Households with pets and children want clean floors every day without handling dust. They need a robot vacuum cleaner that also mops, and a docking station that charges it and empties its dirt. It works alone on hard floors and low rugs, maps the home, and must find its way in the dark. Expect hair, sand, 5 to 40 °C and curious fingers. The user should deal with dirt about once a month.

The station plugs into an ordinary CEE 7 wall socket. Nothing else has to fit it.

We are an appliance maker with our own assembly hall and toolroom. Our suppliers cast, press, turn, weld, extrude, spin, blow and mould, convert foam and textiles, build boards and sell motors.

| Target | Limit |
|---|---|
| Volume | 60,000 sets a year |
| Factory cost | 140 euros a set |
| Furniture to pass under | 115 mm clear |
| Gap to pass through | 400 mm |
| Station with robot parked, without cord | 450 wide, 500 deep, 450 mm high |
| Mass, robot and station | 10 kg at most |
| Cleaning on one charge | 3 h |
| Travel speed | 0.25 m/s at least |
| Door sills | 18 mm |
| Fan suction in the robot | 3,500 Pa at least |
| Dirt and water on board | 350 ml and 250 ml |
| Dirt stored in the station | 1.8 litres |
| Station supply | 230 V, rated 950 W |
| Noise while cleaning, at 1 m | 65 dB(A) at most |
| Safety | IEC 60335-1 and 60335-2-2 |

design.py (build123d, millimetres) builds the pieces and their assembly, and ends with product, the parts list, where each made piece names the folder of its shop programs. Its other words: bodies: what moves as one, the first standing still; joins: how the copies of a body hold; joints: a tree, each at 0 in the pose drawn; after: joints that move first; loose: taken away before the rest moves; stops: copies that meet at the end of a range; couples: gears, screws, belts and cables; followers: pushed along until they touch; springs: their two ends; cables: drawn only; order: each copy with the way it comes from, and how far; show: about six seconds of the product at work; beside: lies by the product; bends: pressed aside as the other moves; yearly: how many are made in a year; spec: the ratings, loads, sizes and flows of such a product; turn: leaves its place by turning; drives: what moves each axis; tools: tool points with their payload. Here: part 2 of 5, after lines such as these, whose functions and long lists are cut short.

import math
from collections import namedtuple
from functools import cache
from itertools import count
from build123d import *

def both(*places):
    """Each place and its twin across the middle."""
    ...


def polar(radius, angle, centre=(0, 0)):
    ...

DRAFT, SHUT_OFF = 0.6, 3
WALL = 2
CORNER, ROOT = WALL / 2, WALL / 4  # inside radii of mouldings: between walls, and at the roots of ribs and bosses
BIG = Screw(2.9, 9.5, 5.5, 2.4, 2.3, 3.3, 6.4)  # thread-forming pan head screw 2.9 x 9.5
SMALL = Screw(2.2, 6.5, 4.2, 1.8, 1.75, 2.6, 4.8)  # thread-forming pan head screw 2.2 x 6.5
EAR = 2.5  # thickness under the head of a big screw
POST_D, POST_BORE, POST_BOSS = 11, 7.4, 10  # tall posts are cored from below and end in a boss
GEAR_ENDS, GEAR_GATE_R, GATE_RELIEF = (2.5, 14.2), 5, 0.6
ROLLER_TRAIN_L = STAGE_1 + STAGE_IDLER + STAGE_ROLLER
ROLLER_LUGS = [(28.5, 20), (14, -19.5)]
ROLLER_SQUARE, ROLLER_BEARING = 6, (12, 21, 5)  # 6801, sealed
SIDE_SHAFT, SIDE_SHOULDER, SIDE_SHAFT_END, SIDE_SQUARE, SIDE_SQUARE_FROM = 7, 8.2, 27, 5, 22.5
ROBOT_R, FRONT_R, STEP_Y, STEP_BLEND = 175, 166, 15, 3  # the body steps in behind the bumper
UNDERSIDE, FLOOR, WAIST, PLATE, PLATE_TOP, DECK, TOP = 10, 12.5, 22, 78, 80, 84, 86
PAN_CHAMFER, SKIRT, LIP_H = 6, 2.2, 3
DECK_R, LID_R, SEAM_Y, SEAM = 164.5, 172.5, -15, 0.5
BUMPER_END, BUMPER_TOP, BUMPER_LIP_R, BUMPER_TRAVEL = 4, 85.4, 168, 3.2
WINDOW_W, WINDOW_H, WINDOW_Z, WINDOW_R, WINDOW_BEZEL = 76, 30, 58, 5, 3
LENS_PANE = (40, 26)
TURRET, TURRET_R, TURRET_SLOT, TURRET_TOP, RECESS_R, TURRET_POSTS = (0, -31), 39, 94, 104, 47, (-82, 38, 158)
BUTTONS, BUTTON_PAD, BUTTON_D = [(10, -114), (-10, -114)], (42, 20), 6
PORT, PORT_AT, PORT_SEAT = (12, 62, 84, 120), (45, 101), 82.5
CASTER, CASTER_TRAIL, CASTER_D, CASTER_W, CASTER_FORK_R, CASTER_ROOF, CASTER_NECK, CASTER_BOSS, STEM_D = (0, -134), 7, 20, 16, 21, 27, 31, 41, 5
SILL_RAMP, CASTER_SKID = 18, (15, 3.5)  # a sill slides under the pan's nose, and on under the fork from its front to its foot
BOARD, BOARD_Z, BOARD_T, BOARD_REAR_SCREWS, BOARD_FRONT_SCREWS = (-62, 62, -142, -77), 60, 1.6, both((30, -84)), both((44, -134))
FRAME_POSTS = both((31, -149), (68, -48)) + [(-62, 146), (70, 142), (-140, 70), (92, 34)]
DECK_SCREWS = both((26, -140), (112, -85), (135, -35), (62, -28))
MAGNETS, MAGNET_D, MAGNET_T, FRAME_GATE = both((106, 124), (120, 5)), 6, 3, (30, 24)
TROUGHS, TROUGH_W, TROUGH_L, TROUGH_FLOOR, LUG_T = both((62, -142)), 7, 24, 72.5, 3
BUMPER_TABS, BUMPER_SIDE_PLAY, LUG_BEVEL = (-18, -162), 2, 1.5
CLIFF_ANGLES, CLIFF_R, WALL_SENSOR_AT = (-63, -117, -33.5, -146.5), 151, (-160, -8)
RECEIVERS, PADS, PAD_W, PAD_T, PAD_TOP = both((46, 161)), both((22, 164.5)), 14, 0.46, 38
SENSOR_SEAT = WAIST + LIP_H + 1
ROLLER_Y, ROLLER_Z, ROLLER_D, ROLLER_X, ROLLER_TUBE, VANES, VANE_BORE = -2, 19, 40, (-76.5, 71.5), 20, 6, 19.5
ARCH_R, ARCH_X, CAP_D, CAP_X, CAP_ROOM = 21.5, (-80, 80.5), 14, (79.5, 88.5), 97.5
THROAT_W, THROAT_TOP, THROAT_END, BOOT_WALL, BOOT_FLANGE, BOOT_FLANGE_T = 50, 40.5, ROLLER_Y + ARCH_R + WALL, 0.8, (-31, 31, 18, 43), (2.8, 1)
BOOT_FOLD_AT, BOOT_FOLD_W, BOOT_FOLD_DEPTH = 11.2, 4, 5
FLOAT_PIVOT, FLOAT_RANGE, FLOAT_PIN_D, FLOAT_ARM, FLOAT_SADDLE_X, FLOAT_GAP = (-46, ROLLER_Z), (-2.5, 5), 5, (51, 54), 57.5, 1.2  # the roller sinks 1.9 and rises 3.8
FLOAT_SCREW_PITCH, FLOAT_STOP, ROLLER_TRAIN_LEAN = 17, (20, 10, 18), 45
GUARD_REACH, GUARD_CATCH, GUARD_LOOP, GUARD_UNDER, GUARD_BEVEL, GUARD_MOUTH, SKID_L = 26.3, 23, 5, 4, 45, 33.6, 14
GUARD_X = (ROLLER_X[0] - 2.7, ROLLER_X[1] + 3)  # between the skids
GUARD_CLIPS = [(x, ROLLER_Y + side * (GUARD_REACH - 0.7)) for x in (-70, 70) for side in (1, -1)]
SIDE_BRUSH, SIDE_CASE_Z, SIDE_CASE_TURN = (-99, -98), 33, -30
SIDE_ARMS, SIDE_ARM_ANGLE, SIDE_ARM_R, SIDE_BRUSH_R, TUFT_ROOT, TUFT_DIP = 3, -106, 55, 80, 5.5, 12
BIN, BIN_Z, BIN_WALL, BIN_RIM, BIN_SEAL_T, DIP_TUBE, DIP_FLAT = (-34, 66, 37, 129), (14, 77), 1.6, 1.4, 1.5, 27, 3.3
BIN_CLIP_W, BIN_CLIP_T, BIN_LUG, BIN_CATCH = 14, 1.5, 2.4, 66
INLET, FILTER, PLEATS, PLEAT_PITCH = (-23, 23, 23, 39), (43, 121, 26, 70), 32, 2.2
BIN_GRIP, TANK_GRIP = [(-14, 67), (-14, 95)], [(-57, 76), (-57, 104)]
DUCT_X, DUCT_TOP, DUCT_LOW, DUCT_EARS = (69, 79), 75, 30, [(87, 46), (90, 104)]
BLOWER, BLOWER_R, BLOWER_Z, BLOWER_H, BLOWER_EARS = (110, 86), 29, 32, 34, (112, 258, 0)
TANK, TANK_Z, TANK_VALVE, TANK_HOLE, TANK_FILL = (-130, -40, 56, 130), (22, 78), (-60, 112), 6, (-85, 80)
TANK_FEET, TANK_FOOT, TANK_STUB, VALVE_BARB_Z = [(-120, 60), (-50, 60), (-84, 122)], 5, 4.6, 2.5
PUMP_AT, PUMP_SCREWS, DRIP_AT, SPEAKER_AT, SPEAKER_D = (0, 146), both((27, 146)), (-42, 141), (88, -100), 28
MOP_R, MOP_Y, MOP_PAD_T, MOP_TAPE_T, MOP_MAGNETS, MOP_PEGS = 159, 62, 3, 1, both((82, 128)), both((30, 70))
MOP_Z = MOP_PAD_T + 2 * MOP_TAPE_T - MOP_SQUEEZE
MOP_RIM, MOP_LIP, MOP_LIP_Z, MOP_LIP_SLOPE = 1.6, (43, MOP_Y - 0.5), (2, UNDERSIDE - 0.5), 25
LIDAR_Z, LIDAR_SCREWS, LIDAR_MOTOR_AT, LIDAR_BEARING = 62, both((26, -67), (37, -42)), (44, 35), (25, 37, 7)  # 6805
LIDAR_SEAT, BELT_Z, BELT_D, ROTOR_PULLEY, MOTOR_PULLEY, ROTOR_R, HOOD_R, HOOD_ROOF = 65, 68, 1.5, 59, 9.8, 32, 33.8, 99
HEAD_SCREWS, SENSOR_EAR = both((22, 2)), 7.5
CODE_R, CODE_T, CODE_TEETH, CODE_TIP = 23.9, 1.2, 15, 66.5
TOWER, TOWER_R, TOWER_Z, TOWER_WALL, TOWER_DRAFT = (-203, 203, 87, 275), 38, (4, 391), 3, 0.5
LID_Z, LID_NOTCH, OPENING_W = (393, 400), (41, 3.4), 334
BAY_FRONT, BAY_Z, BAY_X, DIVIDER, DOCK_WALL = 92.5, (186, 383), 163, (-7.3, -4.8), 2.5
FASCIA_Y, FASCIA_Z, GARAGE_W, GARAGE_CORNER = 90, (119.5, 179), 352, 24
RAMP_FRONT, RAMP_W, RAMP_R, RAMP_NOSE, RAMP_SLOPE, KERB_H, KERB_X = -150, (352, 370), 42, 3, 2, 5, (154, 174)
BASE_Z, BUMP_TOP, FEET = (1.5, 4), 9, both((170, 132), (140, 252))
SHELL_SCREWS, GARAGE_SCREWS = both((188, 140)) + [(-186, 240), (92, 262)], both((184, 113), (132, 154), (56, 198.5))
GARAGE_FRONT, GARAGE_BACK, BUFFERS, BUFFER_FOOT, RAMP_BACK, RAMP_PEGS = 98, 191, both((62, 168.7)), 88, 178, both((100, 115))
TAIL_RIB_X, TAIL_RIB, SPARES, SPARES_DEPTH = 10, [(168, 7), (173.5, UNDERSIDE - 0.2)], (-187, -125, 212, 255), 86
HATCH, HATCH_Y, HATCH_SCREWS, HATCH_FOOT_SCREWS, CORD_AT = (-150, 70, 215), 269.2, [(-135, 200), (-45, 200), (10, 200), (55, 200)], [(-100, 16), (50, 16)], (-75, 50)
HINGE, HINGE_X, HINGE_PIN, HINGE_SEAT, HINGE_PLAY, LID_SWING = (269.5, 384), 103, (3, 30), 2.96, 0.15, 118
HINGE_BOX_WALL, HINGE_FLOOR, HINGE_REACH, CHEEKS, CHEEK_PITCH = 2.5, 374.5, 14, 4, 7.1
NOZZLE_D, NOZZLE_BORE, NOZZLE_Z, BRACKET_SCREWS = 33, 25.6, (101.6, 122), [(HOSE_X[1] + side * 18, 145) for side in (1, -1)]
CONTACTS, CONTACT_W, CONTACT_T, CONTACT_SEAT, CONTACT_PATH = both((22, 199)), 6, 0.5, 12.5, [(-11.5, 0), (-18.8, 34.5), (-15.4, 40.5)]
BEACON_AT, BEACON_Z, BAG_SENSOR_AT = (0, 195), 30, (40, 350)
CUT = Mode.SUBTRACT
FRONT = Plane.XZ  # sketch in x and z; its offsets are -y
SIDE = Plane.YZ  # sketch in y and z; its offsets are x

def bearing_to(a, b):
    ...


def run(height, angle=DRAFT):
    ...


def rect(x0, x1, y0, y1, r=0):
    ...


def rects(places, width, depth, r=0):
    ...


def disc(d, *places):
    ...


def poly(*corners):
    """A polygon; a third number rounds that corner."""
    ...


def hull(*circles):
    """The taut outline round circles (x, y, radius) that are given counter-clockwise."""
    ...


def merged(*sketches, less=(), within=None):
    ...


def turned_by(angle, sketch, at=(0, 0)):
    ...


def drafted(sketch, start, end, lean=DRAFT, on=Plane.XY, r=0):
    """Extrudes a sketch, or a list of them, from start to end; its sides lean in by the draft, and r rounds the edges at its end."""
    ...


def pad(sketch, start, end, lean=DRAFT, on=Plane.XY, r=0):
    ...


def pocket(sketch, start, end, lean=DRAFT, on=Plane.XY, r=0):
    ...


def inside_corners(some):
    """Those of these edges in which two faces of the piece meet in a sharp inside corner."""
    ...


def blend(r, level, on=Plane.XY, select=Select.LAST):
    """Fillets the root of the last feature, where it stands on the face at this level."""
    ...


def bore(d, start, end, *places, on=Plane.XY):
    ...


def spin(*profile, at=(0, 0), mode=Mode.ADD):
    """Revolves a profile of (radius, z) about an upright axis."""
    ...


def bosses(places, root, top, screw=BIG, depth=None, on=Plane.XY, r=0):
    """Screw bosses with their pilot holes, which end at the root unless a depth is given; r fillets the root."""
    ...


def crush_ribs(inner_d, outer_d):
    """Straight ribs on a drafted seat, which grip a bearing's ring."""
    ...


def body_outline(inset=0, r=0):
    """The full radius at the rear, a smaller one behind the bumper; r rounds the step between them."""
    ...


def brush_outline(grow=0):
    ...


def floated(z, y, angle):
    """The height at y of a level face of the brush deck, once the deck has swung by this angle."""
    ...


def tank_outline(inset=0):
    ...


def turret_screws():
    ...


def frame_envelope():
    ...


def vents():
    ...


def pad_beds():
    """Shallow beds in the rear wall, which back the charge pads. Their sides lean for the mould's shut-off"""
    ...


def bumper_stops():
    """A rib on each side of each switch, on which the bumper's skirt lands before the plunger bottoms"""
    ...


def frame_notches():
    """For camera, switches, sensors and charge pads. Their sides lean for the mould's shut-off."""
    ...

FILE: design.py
def trough_outline(at, grow=0):
    """A slot for the spring. Its wide vee centres the lug, and turns a knock from the side into a move backward"""
    nose, wide, end = TROUGH_W / 2 - 0.1 - LUG_BEVEL, TROUGH_W / 2 + BUMPER_SIDE_PLAY, LUG_T + BUMPER_TRAVEL + 0.6
    half = [(nose + 0.4 * grow, -grow), (wide + grow, wide - nose - 0.4 * grow), (wide + grow, end + grow), (TROUGH_W / 2 + grow, end + grow), (TROUGH_W / 2 + grow, TROUGH_L + grow)]
    return Pos(*at) * poly(*half, *[(-x, y) for x, y in reversed(half)])


def make_top_frame():
    """Inner top frame and rear wall in one."""
    edge = ROBOT_R - run(PLATE_TOP - WAIST)
    stop_x, *stop_y = FLOAT_STOP
    with BuildPart() as frame:
        add(frame_envelope())
        with BuildPart():
            spin((edge - 3.8, PLATE_TOP), (edge, PLATE_TOP), (edge - run(2.5), DECK - 1.5), (edge - 1.5, DECK), (edge - 3.7, DECK))
            pocket(rect(-200, 200, -200, STEP_Y + run(PLATE_TOP - WAIST)), PLATE_TOP, DECK, -DRAFT)
        blend(0.8 * CORNER, PLATE_TOP)
        pocket(body_outline(SKIRT, 2 * CORNER), WAIST, PLATE, r=CORNER)
        pocket(rect(-13, 13, ROBOT_R - 8, ROBOT_R + 3), DECK, PLATE_TOP, 15)  # finger notch under the lid
        add(frame_notches() + pad_beds(), mode=CUT)
        add(bumper_stops())
        # Exhaust vents, all drawn by one slide
        add(vents(), mode=CUT)
        # Openings for lidar, bin, tank and buttons
        openings = [disc(2 * HOOD_R + 4, TURRET), merged(bin_outline(BIN_RIM + 1), *bin_clips(0, BIN_LUG + BIN_CLIP_T + 1.2, BIN_CLIP_W + 2)), tank_outline(-0.6), disc(BUTTON_D + 2, *BUTTONS)]
        pocket(openings, PLATE, PLATE_TOP, -1)
        # Troughs that guide the bumper's lugs and hold its springs
        pad([trough_outline(at, 1.7) for at in TROUGHS], PLATE, TROUGH_FLOOR - 1.6)
        blend(CORNER, PLATE)
        pocket([trough_outline(at) for at in TROUGHS], PLATE_TOP, TROUGH_FLOOR)
        # The brush deck's upper stops
        pad([rect(x - 1.2, x + 1.2, *stop_y) for x in (stop_x, -stop_x)], PLATE, floated(THROAT_TOP + WALL, stop_y[1] - 0.3, FLOAT_RANGE[1]))
        blend(CORNER, PLATE)
        bosses(FRAME_POSTS, PLATE, PLATE - POST_BOSS, r=CORNER)
        pad(disc(SMALL.boss, *turret_screws()), PLATE, PLATE - 4)
        blend(ROOT, PLATE)
        bore(SMALL.pilot, PLATE_TOP, PLATE - 4, *turret_screws())
        bore(SMALL.clear, PLATE, PLATE_TOP, *DECK_SCREWS)
        pad(disc(4.4, FRAME_GATE), DECK, PLATE_TOP, -3)  # the sprue's stud
        pad(disc(MAGNET_D + 3.2, *MAGNETS), PLATE, PLATE - 1.5)
        bore(MAGNET_D + 0.1, PLATE_TOP, DECK - 2 * MAGNET_T, *MAGNETS)
    return frame.part


def button_outline(grow=0):
    x, y = BUTTON_PAD[0] / 2 - BUTTON_PAD[1] / 2, BUTTONS[0][1]
    return hull((-x, y, BUTTON_PAD[1] / 2 + grow), (x, y, BUTTON_PAD[1] / 2 + grow))


def make_front_deck():
    with BuildPart() as deck:
        spin((0, DECK), (DECK_R, DECK), (DECK_R - 0.05, TOP - 0.8), (DECK_R - 0.8, TOP), (0, TOP))
        pocket(rect(-200, 200, SEAM_Y - SEAM / 2, 200), DECK, TOP, -1)
        pocket([disc(2 * RECESS_R + 0.3, TURRET), button_outline(0.4)], DECK, TOP, -1)
        bosses(DECK_SCREWS, DECK, PLATE_TOP, SMALL, depth=5)
        pad([rect(x - 0.6, x + 0.6, -120, -45) for x in (-80, 80)], DECK, PLATE_TOP)
        guides = rects([(x + side * 4, y + 6) for x, y in TROUGHS for side in (1, -1)], 1.2, 20) + [turned_by(a, rect(DECK_R - 10, DECK_R - 1.5, -0.6, 0.6)) for a in BUMPER_TABS]
        pad(guides, DECK, DECK - 1.1)  # hold the bumper's tabs down
    return deck.part


def lid_outline():
    """It steps in behind the bumper, by two blends."""
    step = STEP_Y + 0.7
    with BuildSketch() as outline:
        add(merged(disc(2 * DECK_R), within=rect(-200, 200, SEAM_Y + SEAM / 2, 200)))
        add(merged(disc(2 * LID_R + 0.4), within=rect(-200, 200, step, 200)))
        fillet([corner for corner in outline.vertices() if abs(corner.Y - step) < 0.1], STEP_BLEND)
    return outline.sketch


def make_rear_lid():
    """Lifts off its magnets to uncover bin and tank."""
    x0, x1, y0, y1 = PORT
    with BuildPart() as lid:
        spin((0, DECK), (LID_R, DECK), (LID_R - 0.05, DECK + 0.8), (LID_R - 1.3, TOP), (0, TOP))
        pocket(merged(rect(-200, 200, -200, 200), less=[lid_outline()]), DECK, TOP, -1)
        pocket([disc(2 * RECESS_R + 0.3, TURRET), rect(x0 - 0.3, x1 + 0.3, y0 - 0.3, y1 + 0.3, 3.3)], DECK, TOP, -1)
        pad(disc(MAGNET_D + 2.6, *MAGNETS), DECK, DECK - MAGNET_T + 0.2)
        bore(MAGNET_D + 0.1, DECK - MAGNET_T, DECK, *MAGNETS)
        pad(merged(disc(2 * (ROBOT_R - 4.7)), less=[disc(2 * (ROBOT_R - 6))], within=rect(-200, 200, STEP_Y + 10, 200)), DECK, PLATE_TOP + 1)
        pad([rect(x - 0.6, x + 0.6, -8, 125) for x in (-64, -20, 76)], DECK, PLATE_TOP)
        pocket(disc(2 * RECESS_R + 24, TURRET), PLATE_TOP, DECK)
        pocket(disc(9, FRAME_GATE), DECK, DECK + GATE_RELIEF, 60)  # clears the frame's gate
    return lid.part


def bumper_radius(z):
    return ROBOT_R - run(z - WAIST)


def window_outline(grow=0):
    return rect(-WINDOW_W / 2 - grow, WINDOW_W / 2 + grow, WINDOW_Z - WINDOW_H / 2 - grow, WINDOW_Z + WINDOW_H / 2 + grow, WINDOW_R + grow)


def make_bumper():
    """Its tabs slide between frame and deck; two lugs run in the frame's troughs."""
    tab = (PLATE_TOP + 0.1, DECK - 1.2)
    lip, outer, half = tab[1], bumper_radius(BUMPER_TOP - 3), TROUGH_W / 2 - 0.15
    lug = poly((half - LUG_BEVEL, 0), (half, LUG_BEVEL), (half, LUG_T), (-half, LUG_T), (-half, LUG_BEVEL), (LUG_BEVEL - half, 0))
    with BuildPart() as bumper:
        spin((ROBOT_R - SKIRT, WAIST), (ROBOT_R - 0.8, WAIST), (bumper_radius(WAIST + 0.8), WAIST + 0.8), (outer, BUMPER_TOP - 3), (outer - 2.4, BUMPER_TOP),
             (BUMPER_LIP_R + 0.05, BUMPER_TOP), (BUMPER_LIP_R, lip), (outer - SKIRT - 0.8, lip), (outer - SKIRT, lip - 1))
        pocket(rect(-200, 200, BUMPER_END, 200), WAIST, TOP, -DRAFT)
        tabs = [rect(x - 7, x + 7, -200, y + 14) for x, y in TROUGHS] + [turned_by(a, rect(DECK_R - 9, 200, -8, 8)) for a in BUMPER_TABS]
        pad(merged(*tabs, within=disc(2 * (outer - 1))), *tab)
        pad([Pos(*at) * lug for at in TROUGHS], tab[0], TROUGH_FLOOR + 0.3)
        add([*window_opening(), window_rebate(), *wall_sensor_opening()], mode=CUT)
    return bumper.part


def window_opening():
    return drafted(window_outline(), ROBOT_R - 10, ROBOT_R + 1, -1, FRONT)


def wall_sensor_opening():
    return drafted(rects([(WALL_SENSOR_AT[1], WAIST + 8)], 14, 7, 3), -ROBOT_R - 2, -ROBOT_R + 4, 1, SIDE)


def window_rebate():
    """The shallow frame round the window."""
    with BuildPart() as rebate:
        pad(window_outline(WINDOW_BEZEL), ROBOT_R + 1, ROBOT_R - 10, 3, FRONT)
        pocket(disc(2 * (ROBOT_R - 0.9)), WAIST, TOP)
    return rebate.part


def make_sensor_window():
    """A curved pane, tinted black and clear to infrared, that is bonded to the bumper from behind."""
    inner = ROBOT_R - SKIRT
    with BuildPart() as window:
        pad(window_outline(2.5), inner + 1, inner - 12, 1, FRONT)
        add(drafted(merged(disc(2 * (inner - 0.05))), WAIST, TOP), mode=Mode.INTERSECT)
        with BuildPart(mode=Mode.ADD):
            pad(window_outline(-0.25), inner - 10, inner + 3, 1, FRONT)
            add(drafted(disc(2 * (ROBOT_R - 1.1)), WAIST, TOP), mode=Mode.INTERSECT)
        pocket(disc(2 * (inner - 1.3)), WAIST, TOP)
        with BuildPart(mode=CUT):
            pad(rects([(0, WINDOW_Z)], *LENS_PANE, 2.5), ROBOT_R, inner - 4, 3, FRONT)
            pocket(disc(2 * (ROBOT_R - 1.6)), WAIST, TOP)
    return window.part


def make_turret_cap():
    """About the lidar's axis: a cap on three posts, in a stepped dish."""
    r, flange = TURRET_R, PLATE_TOP + WALL
    ears = [(x - TURRET[0], y - TURRET[1]) for x, y in turret_screws()]
    with BuildPart() as cap:
        spin((0, TURRET_TOP), (r - 2.6, TURRET_TOP, 1.5), (r - 0.3, TURRET_TOP - 2.3, 1.5), (r, PLATE_TOP), (r - 2.2, PLATE_TOP),
             (r - 2.5, TURRET_TOP - 3.4), (r - 3.9, TURRET_TOP - WALL), (0, TURRET_TOP - WALL))
        pocket(merged(disc(2 * r + 4), less=[turned_by(a, rect(10, r + 4, -1.6, 1.6)) for a in TURRET_POSTS]), PLATE_TOP, TURRET_SLOT, 2)
        for a in TURRET_POSTS:  # the posts flare into the cap
            with BuildPart():
                flare = merged(rect(-4.5, 4.5, TURRET_SLOT - 2.5, TURRET_SLOT + 1), less=[disc(5, *both((4.5, TURRET_SLOT - 2.5)))])
                pad(flare, r - 5, r + 1, 0, SIDE.rotated((0, 0, a)))
                spin((r - 0.15, TURRET_SLOT - 3), (r - 0.22, TURRET_SLOT + 1), (r - 2.38, TURRET_SLOT + 1), (r - 2.33, TURRET_SLOT - 3), mode=Mode.INTERSECT)
        spin((r + 0.2, PLATE_TOP), (RECESS_R + 2, PLATE_TOP), (RECESS_R + 1.95, flange), (RECESS_R, flange), (RECESS_R - 0.1, TOP - 0.3), (RECESS_R - 1.3, TOP - 0.3),
             (RECESS_R - 2.4, TOP - 2), (RECESS_R - 3.4, TOP - 2), (RECESS_R - 4.6, flange), (r + 0.25, flange))
        # Ribs behind the posts and at their feet take a knock
        pad([turned_by(a, rect(HOOD_R + 0.9, r - 2, -1.5, 1.5)) for a in TURRET_POSTS], PLATE_TOP, TURRET_TOP - WALL + 0.2, -DRAFT)
        pad([turned_by(a, rect(r - 1, RECESS_R - 2.6, -1.5, 1.5)) for a in TURRET_POSTS], PLATE_TOP, TOP - 2.2)
        pad([turned_by(bearing_to((0, 0), e), rect(RECESS_R, RECESS_R + 9.5, -4, 4, 2)) for e in ears], PLATE_TOP, flange)
        bore(SMALL.clear, PLATE_TOP, flange, *ears)
    return cap.part


def make_button_pad():
    """A silicone keypad whose plungers stand on the board's two switches."""
    plunger_end = BOARD_Z + BOARD_T + 5.2
    with BuildPart() as keys:
        pad(button_outline(3), PLATE_TOP, DECK + 0.5, 1)
        pad(button_outline(), DECK + 0.5, TOP, 1)
        pocket(button_outline(-1), PLATE_TOP, DECK - 0.5, 1)
        pad(disc(BUTTON_D - 1, *BUTTONS), DECK - 0.5, plunger_end, 1)
        pocket(merged(disc(BUTTON_D + 1.2, *BUTTONS), less=[disc(BUTTON_D, *BUTTONS)]), TOP, TOP - 0.3, 3)
    return keys.part


# Robot: caster, roller and side brush


def make_caster_fork():
    """About the stem. Its rim and cheeks slope down to the wheel, as a skid for sills."""
    roof, cheek, r = CASTER_ROOF - 3, CASTER_W / 2 + 0.3, CASTER_FORK_R
    front, foot = CASTER_SKID
    with BuildPart() as fork:
        pad(disc(2 * r), roof + WALL, foot)
        pocket(disc(2 * r - 3.8), foot, roof)
        pad(merged(*rects(both((cheek + 1.1, 0)), 2.2, 60), within=disc(2 * r - 2)), roof, foot)
        pocket(poly((-r, front), (-r, 0), (0, 0), (0, foot)), -r, r, 0, SIDE)
        pad(disc(STEM_D + 4.4), roof + WALL, CASTER_NECK - 0.1)
        bore(STEM_D - 0.06, roof, CASTER_NECK)
        bore(2.96, -30, 30, (CASTER_TRAIL, CASTER_D / 2), on=SIDE)
    return fork.part


def make_caster_wheel():
    r, w = CASTER_D / 2, CASTER_W / 2
    with BuildPart() as wheel:
        spin((1.6, -w), (3.4, -w), (3.5, -1), (r - 2.8, -1), (r - 2.7, -w + 0.5), (r - 1.2, -w + 0.5), (r, -1.5, 6), (r, 1.5, 6),
             (r - 1.2, w - 0.5), (r - 2.7, w - 0.5), (r - 2.8, 1), (3.5, 1), (3.4, w), (1.6, w))
    return wheel.part


def make_caster_stem():
    head, groove = CASTER_ROOF - 3, CASTER_BOSS + 0.1
    r = STEM_D / 2
    with BuildPart() as stem:
        spin((0, head - 1.8), (4, head - 1.8, 0.4), (4, head), (r, head), (r, groove), (2, groove), (2, groove + 0.75), (r, groove + 0.75), (r, groove + 2.3), (r - 0.4, groove + 2.7), (0, groove + 2.7))
    return stem.part


def roller_case_point(x, y):
    """From the roller's gearcase to the robot's y and z."""
    lean = math.radians(ROLLER_TRAIN_LEAN)
    back = ROLLER_TRAIN_L - x
    return (ROLLER_Y + back * math.sin(lean) - y * math.cos(lean), ROLLER_Z + back * math.cos(lean) + y * math.sin(lean))


def throat_window():
    x0, x1, z0, z1 = INLET
    return drafted(rect(x0 - 1, x1 + 1, z0 - 1, z1 + 0.5, 3), -THROAT_END - 1, -THROAT_END + WALL + 1, 1, FRONT)


def make_brush_housing():
    """The floating deck: an arch over the roller, trailed on two arms, with the throat to the bin and a flange for the gearcase."""
    axis, above = (ROLLER_Y, ROLLER_Z), rect(-60, 60, ROLLER_Z, 90)
    x0, x1 = ARCH_X
    (ya, za), (yb, zb) = lugs = [roller_case_point(*lug) for lug in ROLLER_LUGS]
    flange = poly((ya - 5, ROLLER_Z), (yb + 5, ROLLER_Z), (yb + 4.7, zb + 4, 3), (ya + 20, zb + 4), (ya + 4, za + 4.5, 3), (ya - 4.6, za + 4.5, 3))
    arms = [rect(side * FLOAT_ARM[0], side * FLOAT_ARM[1], FLOAT_PIVOT[0] - 4, ROLLER_Y - ARCH_R + 2) for side in (1, -1)]
    loops = [merged(rect(x - 6.5, x + 6.5, ROLLER_Y, y + math.copysign(GUARD_LOOP, y)), less=[rect(x - 4.5, x + 4.5, ROLLER_Y, y + math.copysign(1.5, y))]) for x, y in GUARD_CLIPS]
    with BuildPart() as housing:
        pad(merged(disc(2 * (ARCH_R + WALL), axis), within=above), x0 - WALL, x1 + WALL, 0, SIDE)
        pocket(rect(x1 + WALL, 120, -40, 40), ROLLER_Z, 60, -DRAFT)
        pad(merged(disc(CAP_D + 0.2 + 2 * WALL, axis), within=above), x1, CAP_ROOM + WALL, 0, SIDE)
        pocket(rect(CAP_ROOM + WALL, 120, -40, 40), ROLLER_Z, 60, -DRAFT)
        pad(rect(-THROAT_W / 2 - WALL, THROAT_W / 2 + WALL, ROLLER_Y, THROAT_END), ROLLER_Z, THROAT_TOP + WALL)
        with BuildPart():
            pad(flange, x0 - WALL, x0 + 1, 0, SIDE)
            pocket(rect(x0 + 0.7, 0, -60, 60), ROLLER_Z, 60, -DRAFT)
        pad(brush_outline(WALL), ROLLER_Z, UNDERSIDE)
        # Arms with their trunnions, and the loops that the guard clips into
        pad(arms, ROLLER_Z, ROLLER_Z + 6)
        pad(arms, ROLLER_Z, ROLLER_Z - 3)
        for side in (1, -1):
            pad(disc(FLOAT_PIN_D, FLOAT_PIVOT), side * (FLOAT_ARM[1] - 1), side * (FLOAT_SADDLE_X + 3), 0, SIDE)
        pad(loops, ROLLER_Z, GUARD_CATCH)
        # The chamber
        pocket(brush_outline(), ROLLER_Z, UNDERSIDE, -DRAFT)
        for radius, start, end in ((ARCH_R, x0, x1), (CAP_D / 2 + 0.1, x1 - 2, CAP_ROOM)):
            with BuildPart(mode=CUT):
                pad(disc(2 * radius, axis), start, end, 0, SIDE)
                add(drafted(rect(start, end, -60, 60), ROLLER_Z, 60), mode=Mode.INTERSECT)
        pocket(rect(-THROAT_W / 2, THROAT_W / 2, ROLLER_Y, THROAT_END - WALL), ROLLER_Z, THROAT_TOP)
        add(throat_window(), mode=CUT)
        bore(ROLLER_BEARING[0] + 1, x0 - WALL, x0 + 1, axis, on=SIDE)
        bore(BIG.clear, x0 - WALL, x0 + 1, *lugs, on=SIDE)
    return housing.part


def make_pivot_cap():
    """Screwed over a trunnion of the brush deck; about that trunnion."""
    ends = [(0, side * FLOAT_SCREW_PITCH / 2) for side in (1, -1)]
    strip = hull(*[(*end, BIG.boss / 2) for end in ends])
    with BuildPart() as cap:
        pad(merged(rect(-15, 15, 0, EAR), disc(FLOAT_PIN_D + 0.3 + 2 * WALL)), -5, 5, 0, SIDE)
        add(drafted(strip, 0, 10, 1), mode=Mode.INTERSECT)
        bore(FLOAT_PIN_D + 0.3, -5, 5, on=SIDE)
        bore(BIG.clear, 0, EAR, *ends)
    return cap.part


def guard_profile(half, foot):
    """From the housing's skirt, bevelled down to a foot."""
    side = [(ARCH_R + WALL, UNDERSIDE), (ARCH_R + WALL - 0.05, UNDERSIDE - 1), (half, foot)]
    return poly(*[(ROLLER_Y - u, z) for u, z in side], *[(ROLLER_Y + u, z) for u, z in reversed(side)])


def guard_mouth():
    """The slot through which the roller sweeps; it follows the vanes' circle."""
    with BuildPart() as mouth:
        pad(disc(2 * ARCH_R, (ROLLER_Y, ROLLER_Z)), *ARCH_X, 0, SIDE)
        pad(rect(*ARCH_X, ROLLER_Y - GUARD_MOUTH / 2, ROLLER_Y + GUARD_MOUTH / 2), GUARD_UNDER, UNDERSIDE, -2)
        add(drafted(rect(*GUARD_X, -60, 60), GUARD_UNDER, UNDERSIDE, -1), mode=Mode.INTERSECT)
    return mouth.part

def make_roller_guard():
    """The deck's sole. Its two skids ride on the floor and let the vanes bite 1 deep."""
    x0, x1 = ARCH_X[0] - WALL, ROLLER_X[1] + 5.8
    sole = guard_profile(ARCH_R + WALL - run(UNDERSIDE - 1 - GUARD_UNDER, GUARD_BEVEL), GUARD_UNDER)
    with BuildPart() as guard:
        pad(sole, x0, x1, 0, SIDE)
        for ends in ((x0, GUARD_X[0]), (GUARD_X[1], x1)):
            pad(guard_profile(SKID_L / 2, 0), *ends, 0, SIDE)
        add(drafted(rect(x0, x1, -60, 60), UNDERSIDE, 0, 1), mode=Mode.INTERSECT)
        pocket(rect(*GUARD_X, -60, 60), GUARD_UNDER, 0, -1)
        pad(merged(brush_outline(WALL - 0.1), within=rect(x1 - 2, 200, -60, 60)), UNDERSIDE, UNDERSIDE - EAR, 1)
        pad([rect(x - 4, x + 4, ROLLER_Y + math.copysign(ARCH_R, y), y + math.copysign(0.7, y)) for x, y in GUARD_CLIPS], UNDERSIDE, UNDERSIDE - WALL, 1)
        add(guard_mouth(), mode=CUT)
        # Saddle and end stop for the bearing cap
        pad(rects([(x, ROLLER_Y) for x in (CAP_X[0] + 3, CAP_X[1] - 2)], 1.8, 12), UNDERSIDE, ROLLER_Z - 3)
        bore(CAP_D + 0.1, *CAP_X, (ROLLER_Y, ROLLER_Z), on=SIDE)
        pad(rect(CAP_X[1] + 0.1, CAP_X[1] + 2.1, ROLLER_Y - 5, ROLLER_Y + 5), UNDERSIDE, ROLLER_Z)
        # Clips, ramped both ways so that a pull lets them go
        for x, y in GUARD_CLIPS:
            way = math.copysign(1, y)
            hook = [(-0.9, UNDERSIDE), (0.7, UNDERSIDE), (0.85, GUARD_CATCH - 0.6), (2.2, GUARD_CATCH + 0.5), (2.15, GUARD_CATCH + 1.2), (0.6, GUARD_CATCH + 4), (-0.4, GUARD_CATCH + 4)]
            with BuildPart():
                pad(poly(*[(y + way * u, z) for u, z in hook]), x - 4, x + 4, 0, SIDE)
                add(drafted(rects([(x, y)], 8, 10), UNDERSIDE, GUARD_CATCH + 4, SHUT_OFF), mode=Mode.INTERSECT)
    return guard.part


def make_guard_blade():
    """A soft lip behind the roller, which closes the gap to the floor."""
    with BuildPart() as blade:
        pad(rect(*ROLLER_X, -9.5, 0, 0.5), 0, 1, 0)
    return blade.part


def make_roller_tube():
    """Along z, as all the roller's pieces; z is the robot's x."""
    with BuildPart() as tube:
        pad(merged(disc(ROLLER_TUBE), less=[disc(ROLLER_TUBE - 2 * WALL)]), *ROLLER_X, 0)
    return tube.part


def vane_profile():
    """Corners of the extruded sleeve: swept-back vanes on a thin tube."""
    r, tip = ROLLER_TUBE / 2 + 1.5, ROLLER_D / 2
    pitch = 360 / VANES
    vane = [(r, 40), (tip, 20), (tip, 24), (r, 55)] + [(r, 55 + (pitch - 15) * k / 6) for k in range(1, 6)]
    return [polar(radius, pitch * k + a) for k in range(VANES) for radius, a in vane]


def make_roller_vanes():
    with BuildPart() as vanes:
        pad(merged(poly(*vane_profile()), less=[disc(VANE_BORE)]), *ROLLER_X, 0)
    return vanes.part


def roller_plug(face, way):
    """Flange and hollow spigot of a plug; way points out of the tube."""
    pad(disc(ROLLER_TUBE + 8), face, face + way * WALL, 1)
    pad(disc(ROLLER_TUBE - 2 * WALL - 0.04), face, face - way * 8)
    pocket(disc(ROLLER_TUBE - 2 * WALL - 3.4), face - way * 8, face, 1)


def make_roller_drive_plug():
    x = ROLLER_X[0]
    with BuildPart() as plug:
        roller_plug(x, -1)
        pad(rects([(0, 0)], ROLLER_SQUARE + 0.1, ROLLER_SQUARE + 0.1, 0.8), x - WALL, x - 10)
        pocket(disc(2.8), x, x - 8, 1)
    return plug.part


def make_roller_idle_plug():
    x = ROLLER_X[1]
    with BuildPart() as plug:
        roller_plug(x, 1)
        pad(disc(9), x + WALL, CAP_X[0] - 1.6)
        pad(disc(6), CAP_X[0] - 1.6, CAP_X[1] - 2.5)
        pocket(disc(5), x, CAP_X[0] - 3.6, 1)
        pocket(disc(2.6), x, CAP_X[1] - 4.5, 1)
    return plug.part


def make_felt_washer():
    with BuildPart() as washer:
        pad(merged(disc(13), less=[disc(6)]), CAP_X[0] - 1.6, CAP_X[0] - 0.1, 0)
    return washer.part


def make_bearing_cap():
    with BuildPart() as cap:
        pad(disc(CAP_D), *CAP_X)
        pocket(disc(6.15), CAP_X[0], CAP_X[1] - WALL)
        pocket(merged(disc(CAP_D - 2.6), less=[disc(8.8)]), CAP_X[1], CAP_X[0] + 3)
    return cap.part


def side_tuft_place(k):
    """At the end of an arm, pointing out and down."""
    return Rot(0, 0, 360 * k / SIDE_ARMS) * Pos(SIDE_ARM_R - 5, 0, TUFT_ROOT) * Rot(0, 90 + TUFT_DIP, 0)


def make_bristle_tuft():
    """Drawn as the floor bends it; free, it is straight, and its tip hangs 2.3 lower."""
    length, root = SIDE_BRUSH_R - SIDE_ARM_R + 5, 8
    bent = lambda t: Pos(-2.3 * t * t, 0, root + (length - root) * t) * Rot(0, -TUFT_DIP * t, 0) * disc(2 + 1.2 * t)
    with BuildPart() as tuft:
        pad(disc(2), 0, root, 0)
        loft([bent(k / 3) for k in range(4)])
    return tuft.part


def make_side_brush():
    """Three swept arms moulded over their tufts, on a hub with a square socket."""
    top, seat = SIDE_CASE_Z - SIDE_SQUARE_FROM, SIDE_CASE_Z - SIDE_SHAFT_END
    with BuildSketch() as arm:
        with BuildLine():
            ThreePointArc((8, 7), (SIDE_ARM_R / 2, 6.5), (SIDE_ARM_R - 8, 2.2))
            Polyline((SIDE_ARM_R - 8, 2.2), (SIDE_ARM_R, 2.2), (SIDE_ARM_R, -2.2), (SIDE_ARM_R - 8, -2.2))
            ThreePointArc((SIDE_ARM_R - 8, -2.2), (SIDE_ARM_R / 2, 1.8), (8, 1))
            Line((8, 1), (8, 7))
        make_face()
    with BuildPart() as brush:
        pad(merged(disc(24), *[turned_by(360 * k / SIDE_ARMS, arm.sketch) for k in range(SIDE_ARMS)]), 2.6, 7, 2)
        pad(disc(20), 7, UNDERSIDE - 0.8, 25)
        pad(disc(9.6), 7, top, 1)
        pocket(rects([(0, 0)], SIDE_SQUARE + 0.05, SIDE_SQUARE + 0.05, 0.5), top, seat)
        pocket(disc(SMALL.head + 1), 2.6, seat - 1.6, 1)
        bore(SMALL.clear, 2.6, seat)
        add([side_tuft_place(k) * make_bristle_tuft() for k in range(SIDE_ARMS)], mode=CUT)
    return brush.part


# Robot: bin, air path, water and mop


def bin_inlet():
    return drafted(rect(*INLET, 3), -BIN[2] + 2, -BIN[2] - 4, 1, FRONT)


def bin_outlet():
    return drafted(rect(FILTER[0] + 1.5, FILTER[1] - 1.5, FILTER[2], FILTER[3], 2), BIN[1] + 2, BIN[1] - 4, on=SIDE)


def bin_outline(grow=0):
    x0, x1, y0, y1 = BIN
    return rect(x0 - grow, x1 + grow, y0 - grow, y1 + grow, 5 + grow)


def bin_clips(inner, outer, width, aside=0):
    """A strip on the bin's front wall and one on its rear wall, from this far to that far outside it."""
    x = (BIN[0] + BIN[1]) / 2 + aside
    return [rect(x - width / 2, x + width / 2, y + way * inner, y + way * outer) for y, way in ((BIN[2], -1), (BIN[3], 1))]


def make_dust_bin():
    with BuildPart() as bin_:
        pad(bin_outline(), BIN_Z[1], BIN_Z[0], r=1.5 * BIN_WALL)
        pad(bin_outline(BIN_RIM), BIN_Z[1], BIN_Z[1] - BIN_WALL, 1)
        pad([rib for aside in (-3, 0, 3) for rib in bin_clips(-1, BIN_LUG, 1.3, aside)], BIN_Z[1], BIN_CATCH)
        pocket(bin_outline(-BIN_WALL), BIN_Z[1], BIN_Z[0] + BIN_WALL, r=BIN_WALL / 2)
        add(bin_inlet() + bin_outlet(), mode=CUT)
    return bin_.part


def make_bin_seal():
    with BuildPart() as seal:
        pad(merged(bin_outline(BIN_RIM), less=[bin_outline(-BIN_WALL)]), 0, BIN_SEAL_T, 0)
    return seal.part


def finger_wells(places):
    """Two wells in a lid, to pinch it by."""
    pad(rects(places, 20 + 2 * BIN_WALL, 16 + 2 * BIN_WALL, 5), PLATE, PLATE - 10, 2, r=1.5 * BIN_WALL)
    blend(BIN_WALL / 2, PLATE)
    pocket(rects(places, 20, 16, 3.4), PLATE_TOP, PLATE - 10 + BIN_WALL, 2, r=BIN_WALL / 2)


def dip_outline(d):
    """Round, with a flat that passes the filter."""
    return merged(disc(d, PORT_AT), within=rect(0, PORT_AT[0] + d / 2 - DIP_FLAT, 0, 200))


def barb_windows():
    """They let the mould down through the lid to the barbs. Their three free sides lean for the shut-off."""
    with BuildPart() as windows:
        pad(bin_clips(BIN_LUG - 0.8, BIN_LUG + 0.3, 8), BIN_CATCH, PLATE_TOP, -SHUT_OFF)
        pocket(bin_clips(BIN_LUG + 0.3, BIN_LUG + 3, BIN_CLIP_W), BIN_CATCH, PLATE_TOP)
    return windows.solids()


def make_bin_lid():
    """Two clips hold it on the bin, and let go when a finger lifts their ends. Its sunk port comes up through the robot's lid; the dip tube draws dirt from the bin's floor."""
    px0, px1, py0, py1 = PORT
    x, arm, end = (BIN[0] + BIN[1]) / 2, BIN_LUG + 0.1, BIN_CATCH - 4
    barb = [(arm + 0.5, BIN_CATCH), (BIN_LUG - 0.8, BIN_CATCH), (BIN_LUG - 0.75, BIN_CATCH - 0.6), (arm + 0.5, end + 0.5)]
    with BuildPart() as lid:
        pad(merged(bin_outline(BIN_RIM), *bin_clips(0, arm + BIN_CLIP_T + 0.2, BIN_CLIP_W)), PLATE, PLATE_TOP, 1)
        pad(merged(bin_outline(-BIN_WALL - 0.2), less=[bin_outline(-3.3)]), PLATE, PLATE - 3.5, 1)
        blend(BIN_WALL / 2, PLATE)
        pad(bin_clips(arm, arm + BIN_CLIP_T + 0.2, BIN_CLIP_W), PLATE, end)
        for y, way in ((BIN[2], -1), (BIN[3], 1)):
            pad(poly(*[(y + way * u, z) for u, z in barb]), x - 4, x + 4, 0, SIDE)
        add(barb_windows(), mode=CUT)
        finger_wells(BIN_GRIP)
        pad(merged(rect(*PORT, 3), less=[rect(px0 + 1.5, px1 - 1.5, py0 + 1.5, py1 - 1.5, 1.5)]), PLATE_TOP, TOP)
        webs = [rect(PORT_AT[0], px1 - 0.6, PORT_AT[1] - 7.5, PORT_AT[1] + 7.5), rect(PORT_AT[0] - 7.5, PORT_AT[0] + 7.5, py0 + 0.6, PORT_AT[1])]
        pad(merged(disc(NOZZLE_D - 1.6, PORT_AT), *webs), PLATE_TOP, TOP)
        blend(BIN_WALL / 2, PLATE_TOP, select=Select.ALL)
        pad(dip_outline(DIP_TUBE), PLATE, BIN_Z[0] + 16)
        blend(CORNER, PLATE)
        pocket(dip_outline(DIP_TUBE - 2 * WALL), PORT_SEAT, BIN_Z[0] + 16)
        pocket(disc(DIP_TUBE - 1.4, PORT_AT), TOP, PORT_SEAT, 1)
    return lid.part


def make_port_flap():
    """A rubber disc, bonded on the ledge over the tube's flat: the robot's suction seats it, the dock's folds it up against the nozzle's wall."""
    with BuildPart() as flap:
        pad(disc(DIP_TUBE - 2), 0, 1.5, 0)
    return flap.part


def make_inlet_flap():
    x0, x1, z0, z1 = INLET
    with BuildPart() as flap:
        pad(rect(x0 - 2, x1 + 2, z0 - 2, z1 + 7, 2), 0, 0.5, 0)
    return flap.part


def boot_length():
    return BIN[2] + 0.7 - (THROAT_END - 0.2)


def boot_outline(grow=0):
    x0, x1, z0, z1 = INLET
    return rect(x0 - grow, x1 + grow, z0 - grow, z1 + grow, 3 + grow)


def boot_neck(wall=BOOT_WALL):
    """The neck with its fold, from outside; with no wall, its hollow."""
    half = BOOT_FOLD_W / 2 + wall
    with BuildPart() as neck:
        pad(boot_outline(wall), 0, boot_length(), 0)
        for end in (BOOT_FOLD_AT - half, BOOT_FOLD_AT + half):
            pad(boot_outline(BOOT_FOLD_DEPTH + wall), BOOT_FOLD_AT, end, 0, r=half - 0.2)
            blend(ROOT + BOOT_WALL - wall, end)
    return neck.solids()


def make_throat_gasket():
    """A thin boot of 35 Shore A, whose fold lets the deck float: from z = 0 on the bin to its flange on the throat; x and y are the robot's x and z."""
    x0, x1, z0, z1 = INLET
    length = boot_length()
    with BuildPart() as boot:
        pad(rect(*BOOT_FLANGE, 2), 0, BOOT_FLANGE_T[0], 0)
        pad(rect(x0 - 4, x1 + 4, z0 - 4, z1 + 3.5, 2), length - BOOT_FLANGE_T[1], length, 0)
        add(boot_neck())
        add(boot_neck(0), mode=CUT)
    return boot.part


def filter_flange():
    y0, y1, z0, z1 = FILTER
    return rect(y0 - 3, y1 + 3, z0 - 4, z1 + 5, 2)


def make_filter_gasket():
    y0, y1, z0, z1 = FILTER
    with BuildPart() as gasket:
        pad(merged(filter_flange(), less=[rect(y0 + 3, y1 - 3, z0 + 2, z1 - 1, 2)]), 0, 4, 0)
    return gasket.part


def duct_low_outline(inset=0):
    x, y = BLOWER
    return hull((DUCT_X[0] + 17, y - 15, 16 - inset), (x, y, 20 - inset))


def duct_envelope():
    (hood,) = drafted(rect(*DUCT_X, FILTER[0] - 3, FILTER[1] + 3), FLOOR, DUCT_TOP)
    return [hood.fillet(CORNER + 1.8, hood.faces().sort_by(Axis.X)[-1].edges().sort_by(Axis.Z)[1:]), *drafted(duct_low_outline(), FLOOR, DUCT_LOW)]


def duct_ears():
    return [hull((x, y, 3.8), (x + 1, y + math.copysign(14, BLOWER[1] - 10 - y), 3.8)) for x, y in DUCT_EARS]


def make_fan_duct():
    """A hood on the pan's floor, from the filter to the blower's eye."""
    with BuildPart() as duct:
        add(duct_envelope())
        blend(CORNER, DUCT_LOW)
        pad(duct_ears(), FLOOR + 8, FLOOR + 8 + EAR)
        pocket(rect(DUCT_X[0] - 4, DUCT_X[1] - 1.8, FILTER[0] - 1, FILTER[1] + 1, 2), FLOOR, DUCT_TOP - WALL, r=CORNER)
        pocket(duct_low_outline(1.8), FLOOR, DUCT_LOW - WALL, r=CORNER)
        pocket(disc(28, BLOWER), DUCT_LOW, DUCT_LOW - WALL, 1)
        bore(BIG.clear, FLOOR + 8, FLOOR + 8 + EAR, *DUCT_EARS)
    return duct.part


def make_blower_gasket():
    with BuildPart() as gasket:
        pad(merged(disc(38), less=[disc(28)]), 0, 3, 0)
    return gasket.part


def make_muffler():
    """A foam sleeve on the blower's outlet."""
    with BuildPart() as foam:
        pad(merged(rect(-12.5, 12.5, -16, 16, 2), less=[rect(-8, 8, -11.5, 11.5, 1)]), 0, 8, 0)
    return foam.part


def make_water_tank():
    z0, z1 = TANK_Z
    with BuildPart() as tank:
        pad(tank_outline(), z1, z0, r=1.5 * BIN_WALL)
        pocket(tank_outline(BIN_WALL), z1, z0 + BIN_WALL, r=BIN_WALL / 2)
        bore(TANK_HOLE, z0, z0 + BIN_WALL, TANK_VALVE)
        pad(rects(TANK_FEET, 10, 1.4), z0, z0 - TANK_FOOT, 1)  # it stands on these, not on its outlet
    return tank.part


def make_tank_lid():
    z = TANK_Z[1]
    with BuildPart() as lid:
        pad(tank_outline(), z, PLATE_TOP, 1)
        pad(merged(tank_outline(BIN_WALL + 0.1), less=[tank_outline(BIN_WALL + 1.4)]), z, z - 2, 1)
        pad(disc(19, TANK_FILL), z, z - 3)
        bore(16, z - 3, PLATE_TOP, TANK_FILL)
        finger_wells(TANK_GRIP)
    return lid.part


def make_tank_plug():
    with BuildPart() as plug:
        pad(hull((0, 0, 11), (-16, 0, 5)), 0, 2, 2)
        pad(disc(16.6), 0, -5, 1)
        pocket(disc(12), -5, 0, 2)
        bore(1.3, 0, 2)  # breather
    return plug.part


def mop_outline(inset=0, front=MOP_Y):
    r, y = MOP_R - inset, front + inset
    with BuildSketch() as outline:
        Circle(r)
        add(rect(-200, 200, -200, y), mode=CUT)
        fillet(outline.vertices(), 4)
    return outline.sketch


def mop_slope(lift=0):
    """The room under the mop plate's lip."""
    (nose, _), (foot, tip) = MOP_LIP, MOP_LIP_Z
    slope = poly((nose - 1, tip + lift + run(1, MOP_LIP_SLOPE)), (nose - 1, foot + lift), (nose + run(tip - foot, 90 - MOP_LIP_SLOPE), foot + lift))
    return drafted(slope, -200, 200, 0, SIDE)


def make_mop_plate():
    (nose, heel), foot, top = MOP_LIP, MOP_LIP_Z[0], MOP_Z + WALL
    outside, inside, ahead = mop_outline(0, nose), mop_outline(MOP_RIM, nose), lambda y: rect(-200, 200, 0, y)
    with BuildPart() as plate:
        pad(outside, MOP_Z, UNDERSIDE, 1)
        pocket(merged(inside, less=[ahead(heel)]), UNDERSIDE, top, 1)
        # A sloping lip, cored from above, leads a sill down past the tapes and under the pad
        pad(merged(outside, within=ahead(heel)), MOP_Z, foot, 1)
        add(mop_slope(), mode=CUT)
        with BuildPart(mode=CUT):
            pad(merged(inside, within=ahead(heel - MOP_RIM)), UNDERSIDE, foot + WALL, 1)
            add(mop_slope(WALL), mode=CUT)
        pad([rect(x - 0.6, x + 0.6, heel - 0.6, math.sqrt(MOP_R**2 - x * x) - 1.2) for x in (-65, 65)], top, UNDERSIDE)
        pad(disc(MAGNET_D + 3, *MOP_MAGNETS), top, UNDERSIDE)
        bore(MAGNET_D + 0.1, UNDERSIDE - MAGNET_T, UNDERSIDE, *MOP_MAGNETS)
        pad(disc(3.9, *MOP_PEGS), top, FLOOR)
        # The drip falls in a gutter whose holes wet the pad across its width
        pad(merged(rect(-56, 56, DRIP_AT[1] - 5, DRIP_AT[1] + 5, 4), less=[rect(-54.8, 54.8, DRIP_AT[1] - 3.8, DRIP_AT[1] + 3.8, 2.8)]), top, UNDERSIDE)
        bore(2, MOP_Z, top, *[(20 * k + 10, DRIP_AT[1]) for k in range(-3, 3)])
    return plate.part


def make_mop_pad():
    with BuildPart() as cloth:
        pad(mop_outline(), 0, MOP_PAD_T, 0)
    return cloth.part


def make_charge_pad():
    """A plated angle; x runs outward from its screw."""
    t, face, high = PAD_T, ROBOT_R - 0.2 - math.hypot(*PADS[0]), PAD_TOP - SENSOR_SEAT
    with BuildPart() as contact:
        pad(poly((-4, 0), (face, 0, 2 * t), (face, high), (face - t, high), (face - t, t, t), (-4, t)), -PAD_W / 2, PAD_W / 2, 0, FRONT)
        bore(SMALL.clear, 0, t)
    return contact.part


# Lidar, about its own axis


def lidar_motor_screws():
    motor = polar(*LIDAR_MOTOR_AT)
    return [polar(8.5, LIDAR_MOTOR_AT[1] + side, motor) for side in (90, -90)]


def make_lidar_base():
    top, motor = LIDAR_Z + WALL, polar(*LIDAR_MOTOR_AT)
    screws = [(x - TURRET[0], y - TURRET[1]) for x, y in LIDAR_SCREWS]
    with BuildPart() as base:
        pad(hull((*screws[0], 4.5), (*screws[2], 5), (*motor, 13), (-12, 10, 16), (*screws[3], 4.5), (*screws[1], 4.5)), LIDAR_Z, top, 1)
        pad(disc(LIDAR_BEARING[0] + 3), top, LIDAR_SEAT)
        pad(disc(LIDAR_BEARING[0] - 0.3), LIDAR_SEAT, LIDAR_SEAT + LIDAR_BEARING[2] - 0.5, 1)
        pad(crush_ribs(LIDAR_BEARING[0] - 2, LIDAR_BEARING[0] + 0.08), LIDAR_SEAT, LIDAR_SEAT + 4, 0)
        pocket(disc(LIDAR_BEARING[0] - 4), LIDAR_SEAT + LIDAR_BEARING[2], top, 1)
        pocket(disc(8), LIDAR_Z, top, 1)
        bore(6.1, LIDAR_Z, top, motor)
        bore(2.2, LIDAR_Z, top, *lidar_motor_screws())
        bore(BIG.clear, LIDAR_Z, top, *screws)
    return base.part


def belt_groove(pitch_d):
    """A vee that touches the round belt on both flanks."""
    root, out = pitch_d / 2 - BELT_D / 2 * math.sqrt(2), 2
    spin((root, BELT_Z), (root + out, BELT_Z - out), (root + out + 2, BELT_Z - out), (root + out + 2, BELT_Z + out), (root + out, BELT_Z + out), mode=CUT)


def code_band(width):
    return merged(disc(2 * CODE_R + width), less=[disc(2 * CODE_R - width)])


def code_gaps():
    """Between the teeth that pass through the speed sensor's slot and give the angle; the narrow tooth marks zero."""
    pitch, band = 360 / CODE_TEETH, code_band(CODE_T + 4 * ROOT)
    half = lambda k: pitch / (4 if k % CODE_TEETH else 8)
    return [merged(band, within=poly((0, 0), polar(2 * CODE_R, pitch * k + half(k)), polar(2 * CODE_R, pitch * (k + 1) - half(k + 1)))) for k in range(CODE_TEETH)]


def make_lidar_rotor():
    seat = LIDAR_SEAT + LIDAR_BEARING[2]
    table = seat + 1 + WALL
    with BuildPart() as rotor:
        pad(disc(2 * ROTOR_R), seat + 1, table, 1)
        pad(merged(disc(ROTOR_PULLEY + 1.4), less=[disc(ROTOR_PULLEY - 4.6)]), seat + 1, BELT_Z - 2)
        blend(CORNER, seat + 1)
        belt_groove(ROTOR_PULLEY)
        fillet(inside_corners(edges()), ROOT)
        pad(disc(LIDAR_BEARING[1] + 4), seat + 1, LIDAR_SEAT)
        blend(CORNER, seat + 1)
        pocket(disc(LIDAR_BEARING[1] + 0.5), LIDAR_SEAT, seat + 1, 1, r=0.8 * CORNER)
        pad(crush_ribs(LIDAR_BEARING[1] - 3, LIDAR_BEARING[1] + 2), seat, seat + 1, -15)  # the outer ring stops on the ribs' feet
        pad(crush_ribs(LIDAR_BEARING[1] - 0.08, LIDAR_BEARING[1] + 2), seat, seat - 3, 0)
        pocket(disc(8), table, seat + 1, 1)
        pad(code_band(CODE_T), seat + 1, CODE_TIP)
        blend(ROOT, seat + 1)
        pocket(code_gaps(), CODE_TIP, seat + 1)
        bosses(HEAD_SCREWS, table, table + 6, SMALL, depth=7, r=CORNER)
    return rotor.part


def hood_window():
    return drafted(rects([(0, (TOP + TURRET_SLOT) / 2)], 36, 9, 3), -HOOD_R - 2, -22, 1, FRONT)


def make_lidar_hood():
    table = LIDAR_SEAT + LIDAR_BEARING[2] + 1 + WALL
    with BuildPart() as hood:
        spin((0, HOOD_ROOF), (HOOD_R - 0.3, HOOD_ROOF, 2.5), (HOOD_R, table - WALL), (ROTOR_R + 0.05, table - WALL), (ROTOR_R + 0.02, table), (ROTOR_R - 0.5, table),
             (ROTOR_R - 0.7, table + 1), (ROTOR_R - 0.9, HOOD_ROOF - WALL, 1), (0, HOOD_ROOF - WALL))
        add(hood_window(), mode=CUT)
        pocket(rect(ROTOR_R - 2, ROTOR_R + GATE_RELIEF, -2.5, 2.5), table - WALL, table, 1)  # clears the rotor's gate
    return hood.part


def make_lidar_pulley():
    with BuildPart() as pulley:
        pad(disc(MOTOR_PULLEY + 1.4), BELT_Z + 2, BELT_Z - 2)
        belt_groove(MOTOR_PULLEY)
        bore(1.96, BELT_Z - 2, BELT_Z + 2)
    return pulley.part


# Dock: housing


def tower_outline(inset=0):
    x0, x1, y0, y1 = TOWER
    return rect(x0 + inset, x1 - inset, y0 + inset, y1 - inset, TOWER_R - inset)


def opening_half(z):
    """Half the width of the shell's open front, which widens downward for draft."""
    return OPENING_W / 2 + run(TOWER_Z[1] - z, TOWER_DRAFT)


def ramp_height(y):
    return RAMP_NOSE + run(y - RAMP_FRONT, RAMP_SLOPE)


def garage_mouth():
    """The opening that the robot backs into, with the notches for the ramp's kerbs."""
    top, kerb = FASCIA_Z[0], ramp_height(GARAGE_FRONT) + KERB_H + 0.4
    half = [(GARAGE_W / 2 - 1.5, top, GARAGE_CORNER), (GARAGE_W / 2 + 2, kerb), (RAMP_W[1] / 2 + 0.4, kerb), (RAMP_W[1] / 2 + 1, TOWER_Z[0], 8), (RAMP_W[1] / 2 + 14, TOWER_Z[0] - 0.2), (RAMP_W[1] / 2 + 14, 0)]
    return poly(*half, *[(-x, *rest) for x, *rest in reversed(half)])


def shell_room():
    return drafted(tower_outline(TOWER_WALL), TOWER_Z[1], TOWER_Z[0], TOWER_DRAFT)


def rear_openings():
    """The hatch, and the notches for the hinge boxes"""
    y = TOWER[3]
    notches = drafted(rects(both((HINGE_X, y)), HINGE_PIN[1] + 0.2, 40), TOWER_Z[1], HINGE_FLOOR - WALL - 0.1)
    return notches + drafted(rect(HATCH[0], HATCH[1], y - 20, y + 20), TOWER_Z[0], HATCH[2], TOWER_DRAFT)


def hinge_pockets():
    """Open to the rear; their sides lean for the mould's shut-off."""
    half = HINGE_PIN[1] / 2 - HINGE_BOX_WALL
    return drafted([rect(x - half, x + half, HINGE[0] - HINGE_REACH - 1.5, TOWER[3] + 4) for x in (HINGE_X, -HINGE_X)], LID_Z[0], HINGE_FLOOR, SHUT_OFF)


def front_opening():
    top = TOWER_Z[1]
    return merged(poly((opening_half(top), top), (-opening_half(top), top), (-opening_half(0), 0), (opening_half(0), 0)), garage_mouth())


def shell_ties():
    """Ribs from the screw bosses to the nearest wall."""
    return [rect(x, math.copysign(TOWER[1] - 5.3, x), y - 1, y + 1) if abs(x) > TOWER[1] - TOWER_R else rect(x - 1, x + 1, y, TOWER[3] - 5.3) for x, y in SHELL_SCREWS]


def make_tower_shell():
    z0, z1 = TOWER_Z
    with BuildPart() as shell:
        pad(tower_outline(), z1, z0, TOWER_DRAFT)
        add(shell_room() + rear_openings(), mode=CUT)
        pocket(front_opening(), -TOWER[2] + 1, -TOWER[2] - TOWER_R, 0, FRONT)
        pad(shell_ties(), BUMP_TOP, BUMP_TOP + 10)
        pad(disc(BIG.boss, *SHELL_SCREWS), BUMP_TOP, BUMP_TOP + 10)
        bore(BIG.pilot, BUMP_TOP, BUMP_TOP + 10, *SHELL_SCREWS)
    return shell.part


def make_top_deck():
    """Welded on the shell. It has two boxes for the lid's hinges and, under the lid, a well in which three spare filters stand"""
    z0, z1 = TOWER_Z[1], LID_Z[0]
    y, half = HINGE[0], HINGE_PIN[1] / 2
    x0, x1, y0, y1 = SPARES
    with BuildPart() as deck:
        pad(tower_outline(1.4), z0, z1, 1)
        pad(merged(tower_outline(TOWER_WALL + 0.1), less=[tower_outline(TOWER_WALL + 1.9), rect(-OPENING_W / 2 - 1, OPENING_W / 2 + 1, 0, 150)]), z0, z0 - 5, 1)
        pad(rect(-OPENING_W / 2 + 0.2, OPENING_W / 2 - 0.2, TOWER[2] + 0.1, TOWER[2] + 3.6), z0, z0 - 2.6, 1)
        pad(rect(*SPARES, 6), z0, z1 - SPARES_DEPTH - WALL, 1)
        pocket(rect(x0 + WALL, x1 - WALL, y0 + WALL, y1 - WALL, 4), z1, z1 - SPARES_DEPTH, 1)
        pocket(rect(-190, 190, y - 3, 290), z1, z0 + 1, 1)
        pad([rect(x - half, x + half, y - HINGE_REACH - 1 - WALL, TOWER[3] - 0.1) for x in (HINGE_X, -HINGE_X)], z0, HINGE_FLOOR - WALL)
        add(hinge_pockets(), mode=CUT)
        bore(HINGE_SEAT, -HINGE_X - half, HINGE_X + half, HINGE, on=SIDE)
    return deck.part


def lid_notch():
    return drafted(rect(-LID_NOTCH[0] / 2, LID_NOTCH[0] / 2, TOWER[2] - 1, TOWER[2] + 4), LID_Z[0], LID_Z[0] + LID_NOTCH[1], 8)


def make_dock_lid():
    """Its ribs run down into hinge cheeks; open, its rear edge bears on the shell 9 below the pins"""
    z0, z1 = LID_Z
    y, z = HINGE
    under, knuckle = z1 - 2.2, TOWER[3] - y - 0.7
    cheeks = [x + CHEEK_PITCH * (k - (CHEEKS - 1) / 2) for x in (HINGE_X, -HINGE_X) for k in range(CHEEKS)]
    profile = merged(rect(TOWER[2], TOWER[3], z0, z1), hull((y, z, knuckle), (TOWER[3] - 1.4, z0 + 1, 1), (y - HINGE_REACH + 1, z0 + 1, 1)))
    with BuildPart() as lid:
        pad(tower_outline(), z0, z1, 1.5)
        fillet(lid.edges().group_by(Axis.Z)[-1], 1.2)
        pocket(tower_outline(WALL), z0, under, 1.5)
        pad([rect(x - 0.6, x + 0.6, TOWER[2] + 1.5, y - 6) for x in (-40, 40)], under, z0)
        with BuildPart():
            pad([rect(x - 0.9, x + 0.9, TOWER[2] + 1.5, TOWER[3] - 0.4) for x in cheeks], under, z - knuckle - 1)
            add(drafted(profile, TOWER[0], TOWER[1], 0, SIDE), mode=Mode.INTERSECT)
        bore(HINGE_PIN[0] + HINGE_PLAY, TOWER[0], TOWER[1], HINGE, on=SIDE)
        add(lid_notch(), mode=CUT)
    return lid.part


def garage_plan(grow=0, front=GARAGE_FRONT):
    half = [(GARAGE_W / 2 + 2.2 + grow, front), (GARAGE_W / 2 + 2.2 + grow, 111 + 0.5 * grow, 8 + grow), (70 + 0.33 * grow, GARAGE_BACK + grow, 40 + grow)]
    return poly(*half, *[(-x, *rest) for x, *rest in reversed(half)])


def garage_envelope():
    return drafted(garage_plan(DOCK_WALL), BASE_Z[1], FASCIA_Z[0] + DOCK_WALL, TOWER_DRAFT)


def garage_ties():
    """Ribs from the screw bosses to the wall."""
    return [turned_by(bearing_to(at, (0, 60)), rect(0, 5.5, -1, 1), at) for at in GARAGE_SCREWS]


def garage_notches():
    """For the contacts and the beacon. Their sides lean for the mould's shut-off"""
    notches = [(x, CONTACT_W + 2, CONTACT_SEAT + 2) for x, _ in CONTACTS] + [(BEACON_AT[0], 11.4, BEACON_Z + 8.5)]
    return [solid for x, width, top in notches for solid in drafted(rects([(x, GARAGE_BACK)], width + 2 * run(top - BASE_Z[1], SHUT_OFF - DRAFT), 10), BASE_Z[1], top, SHUT_OFF)]
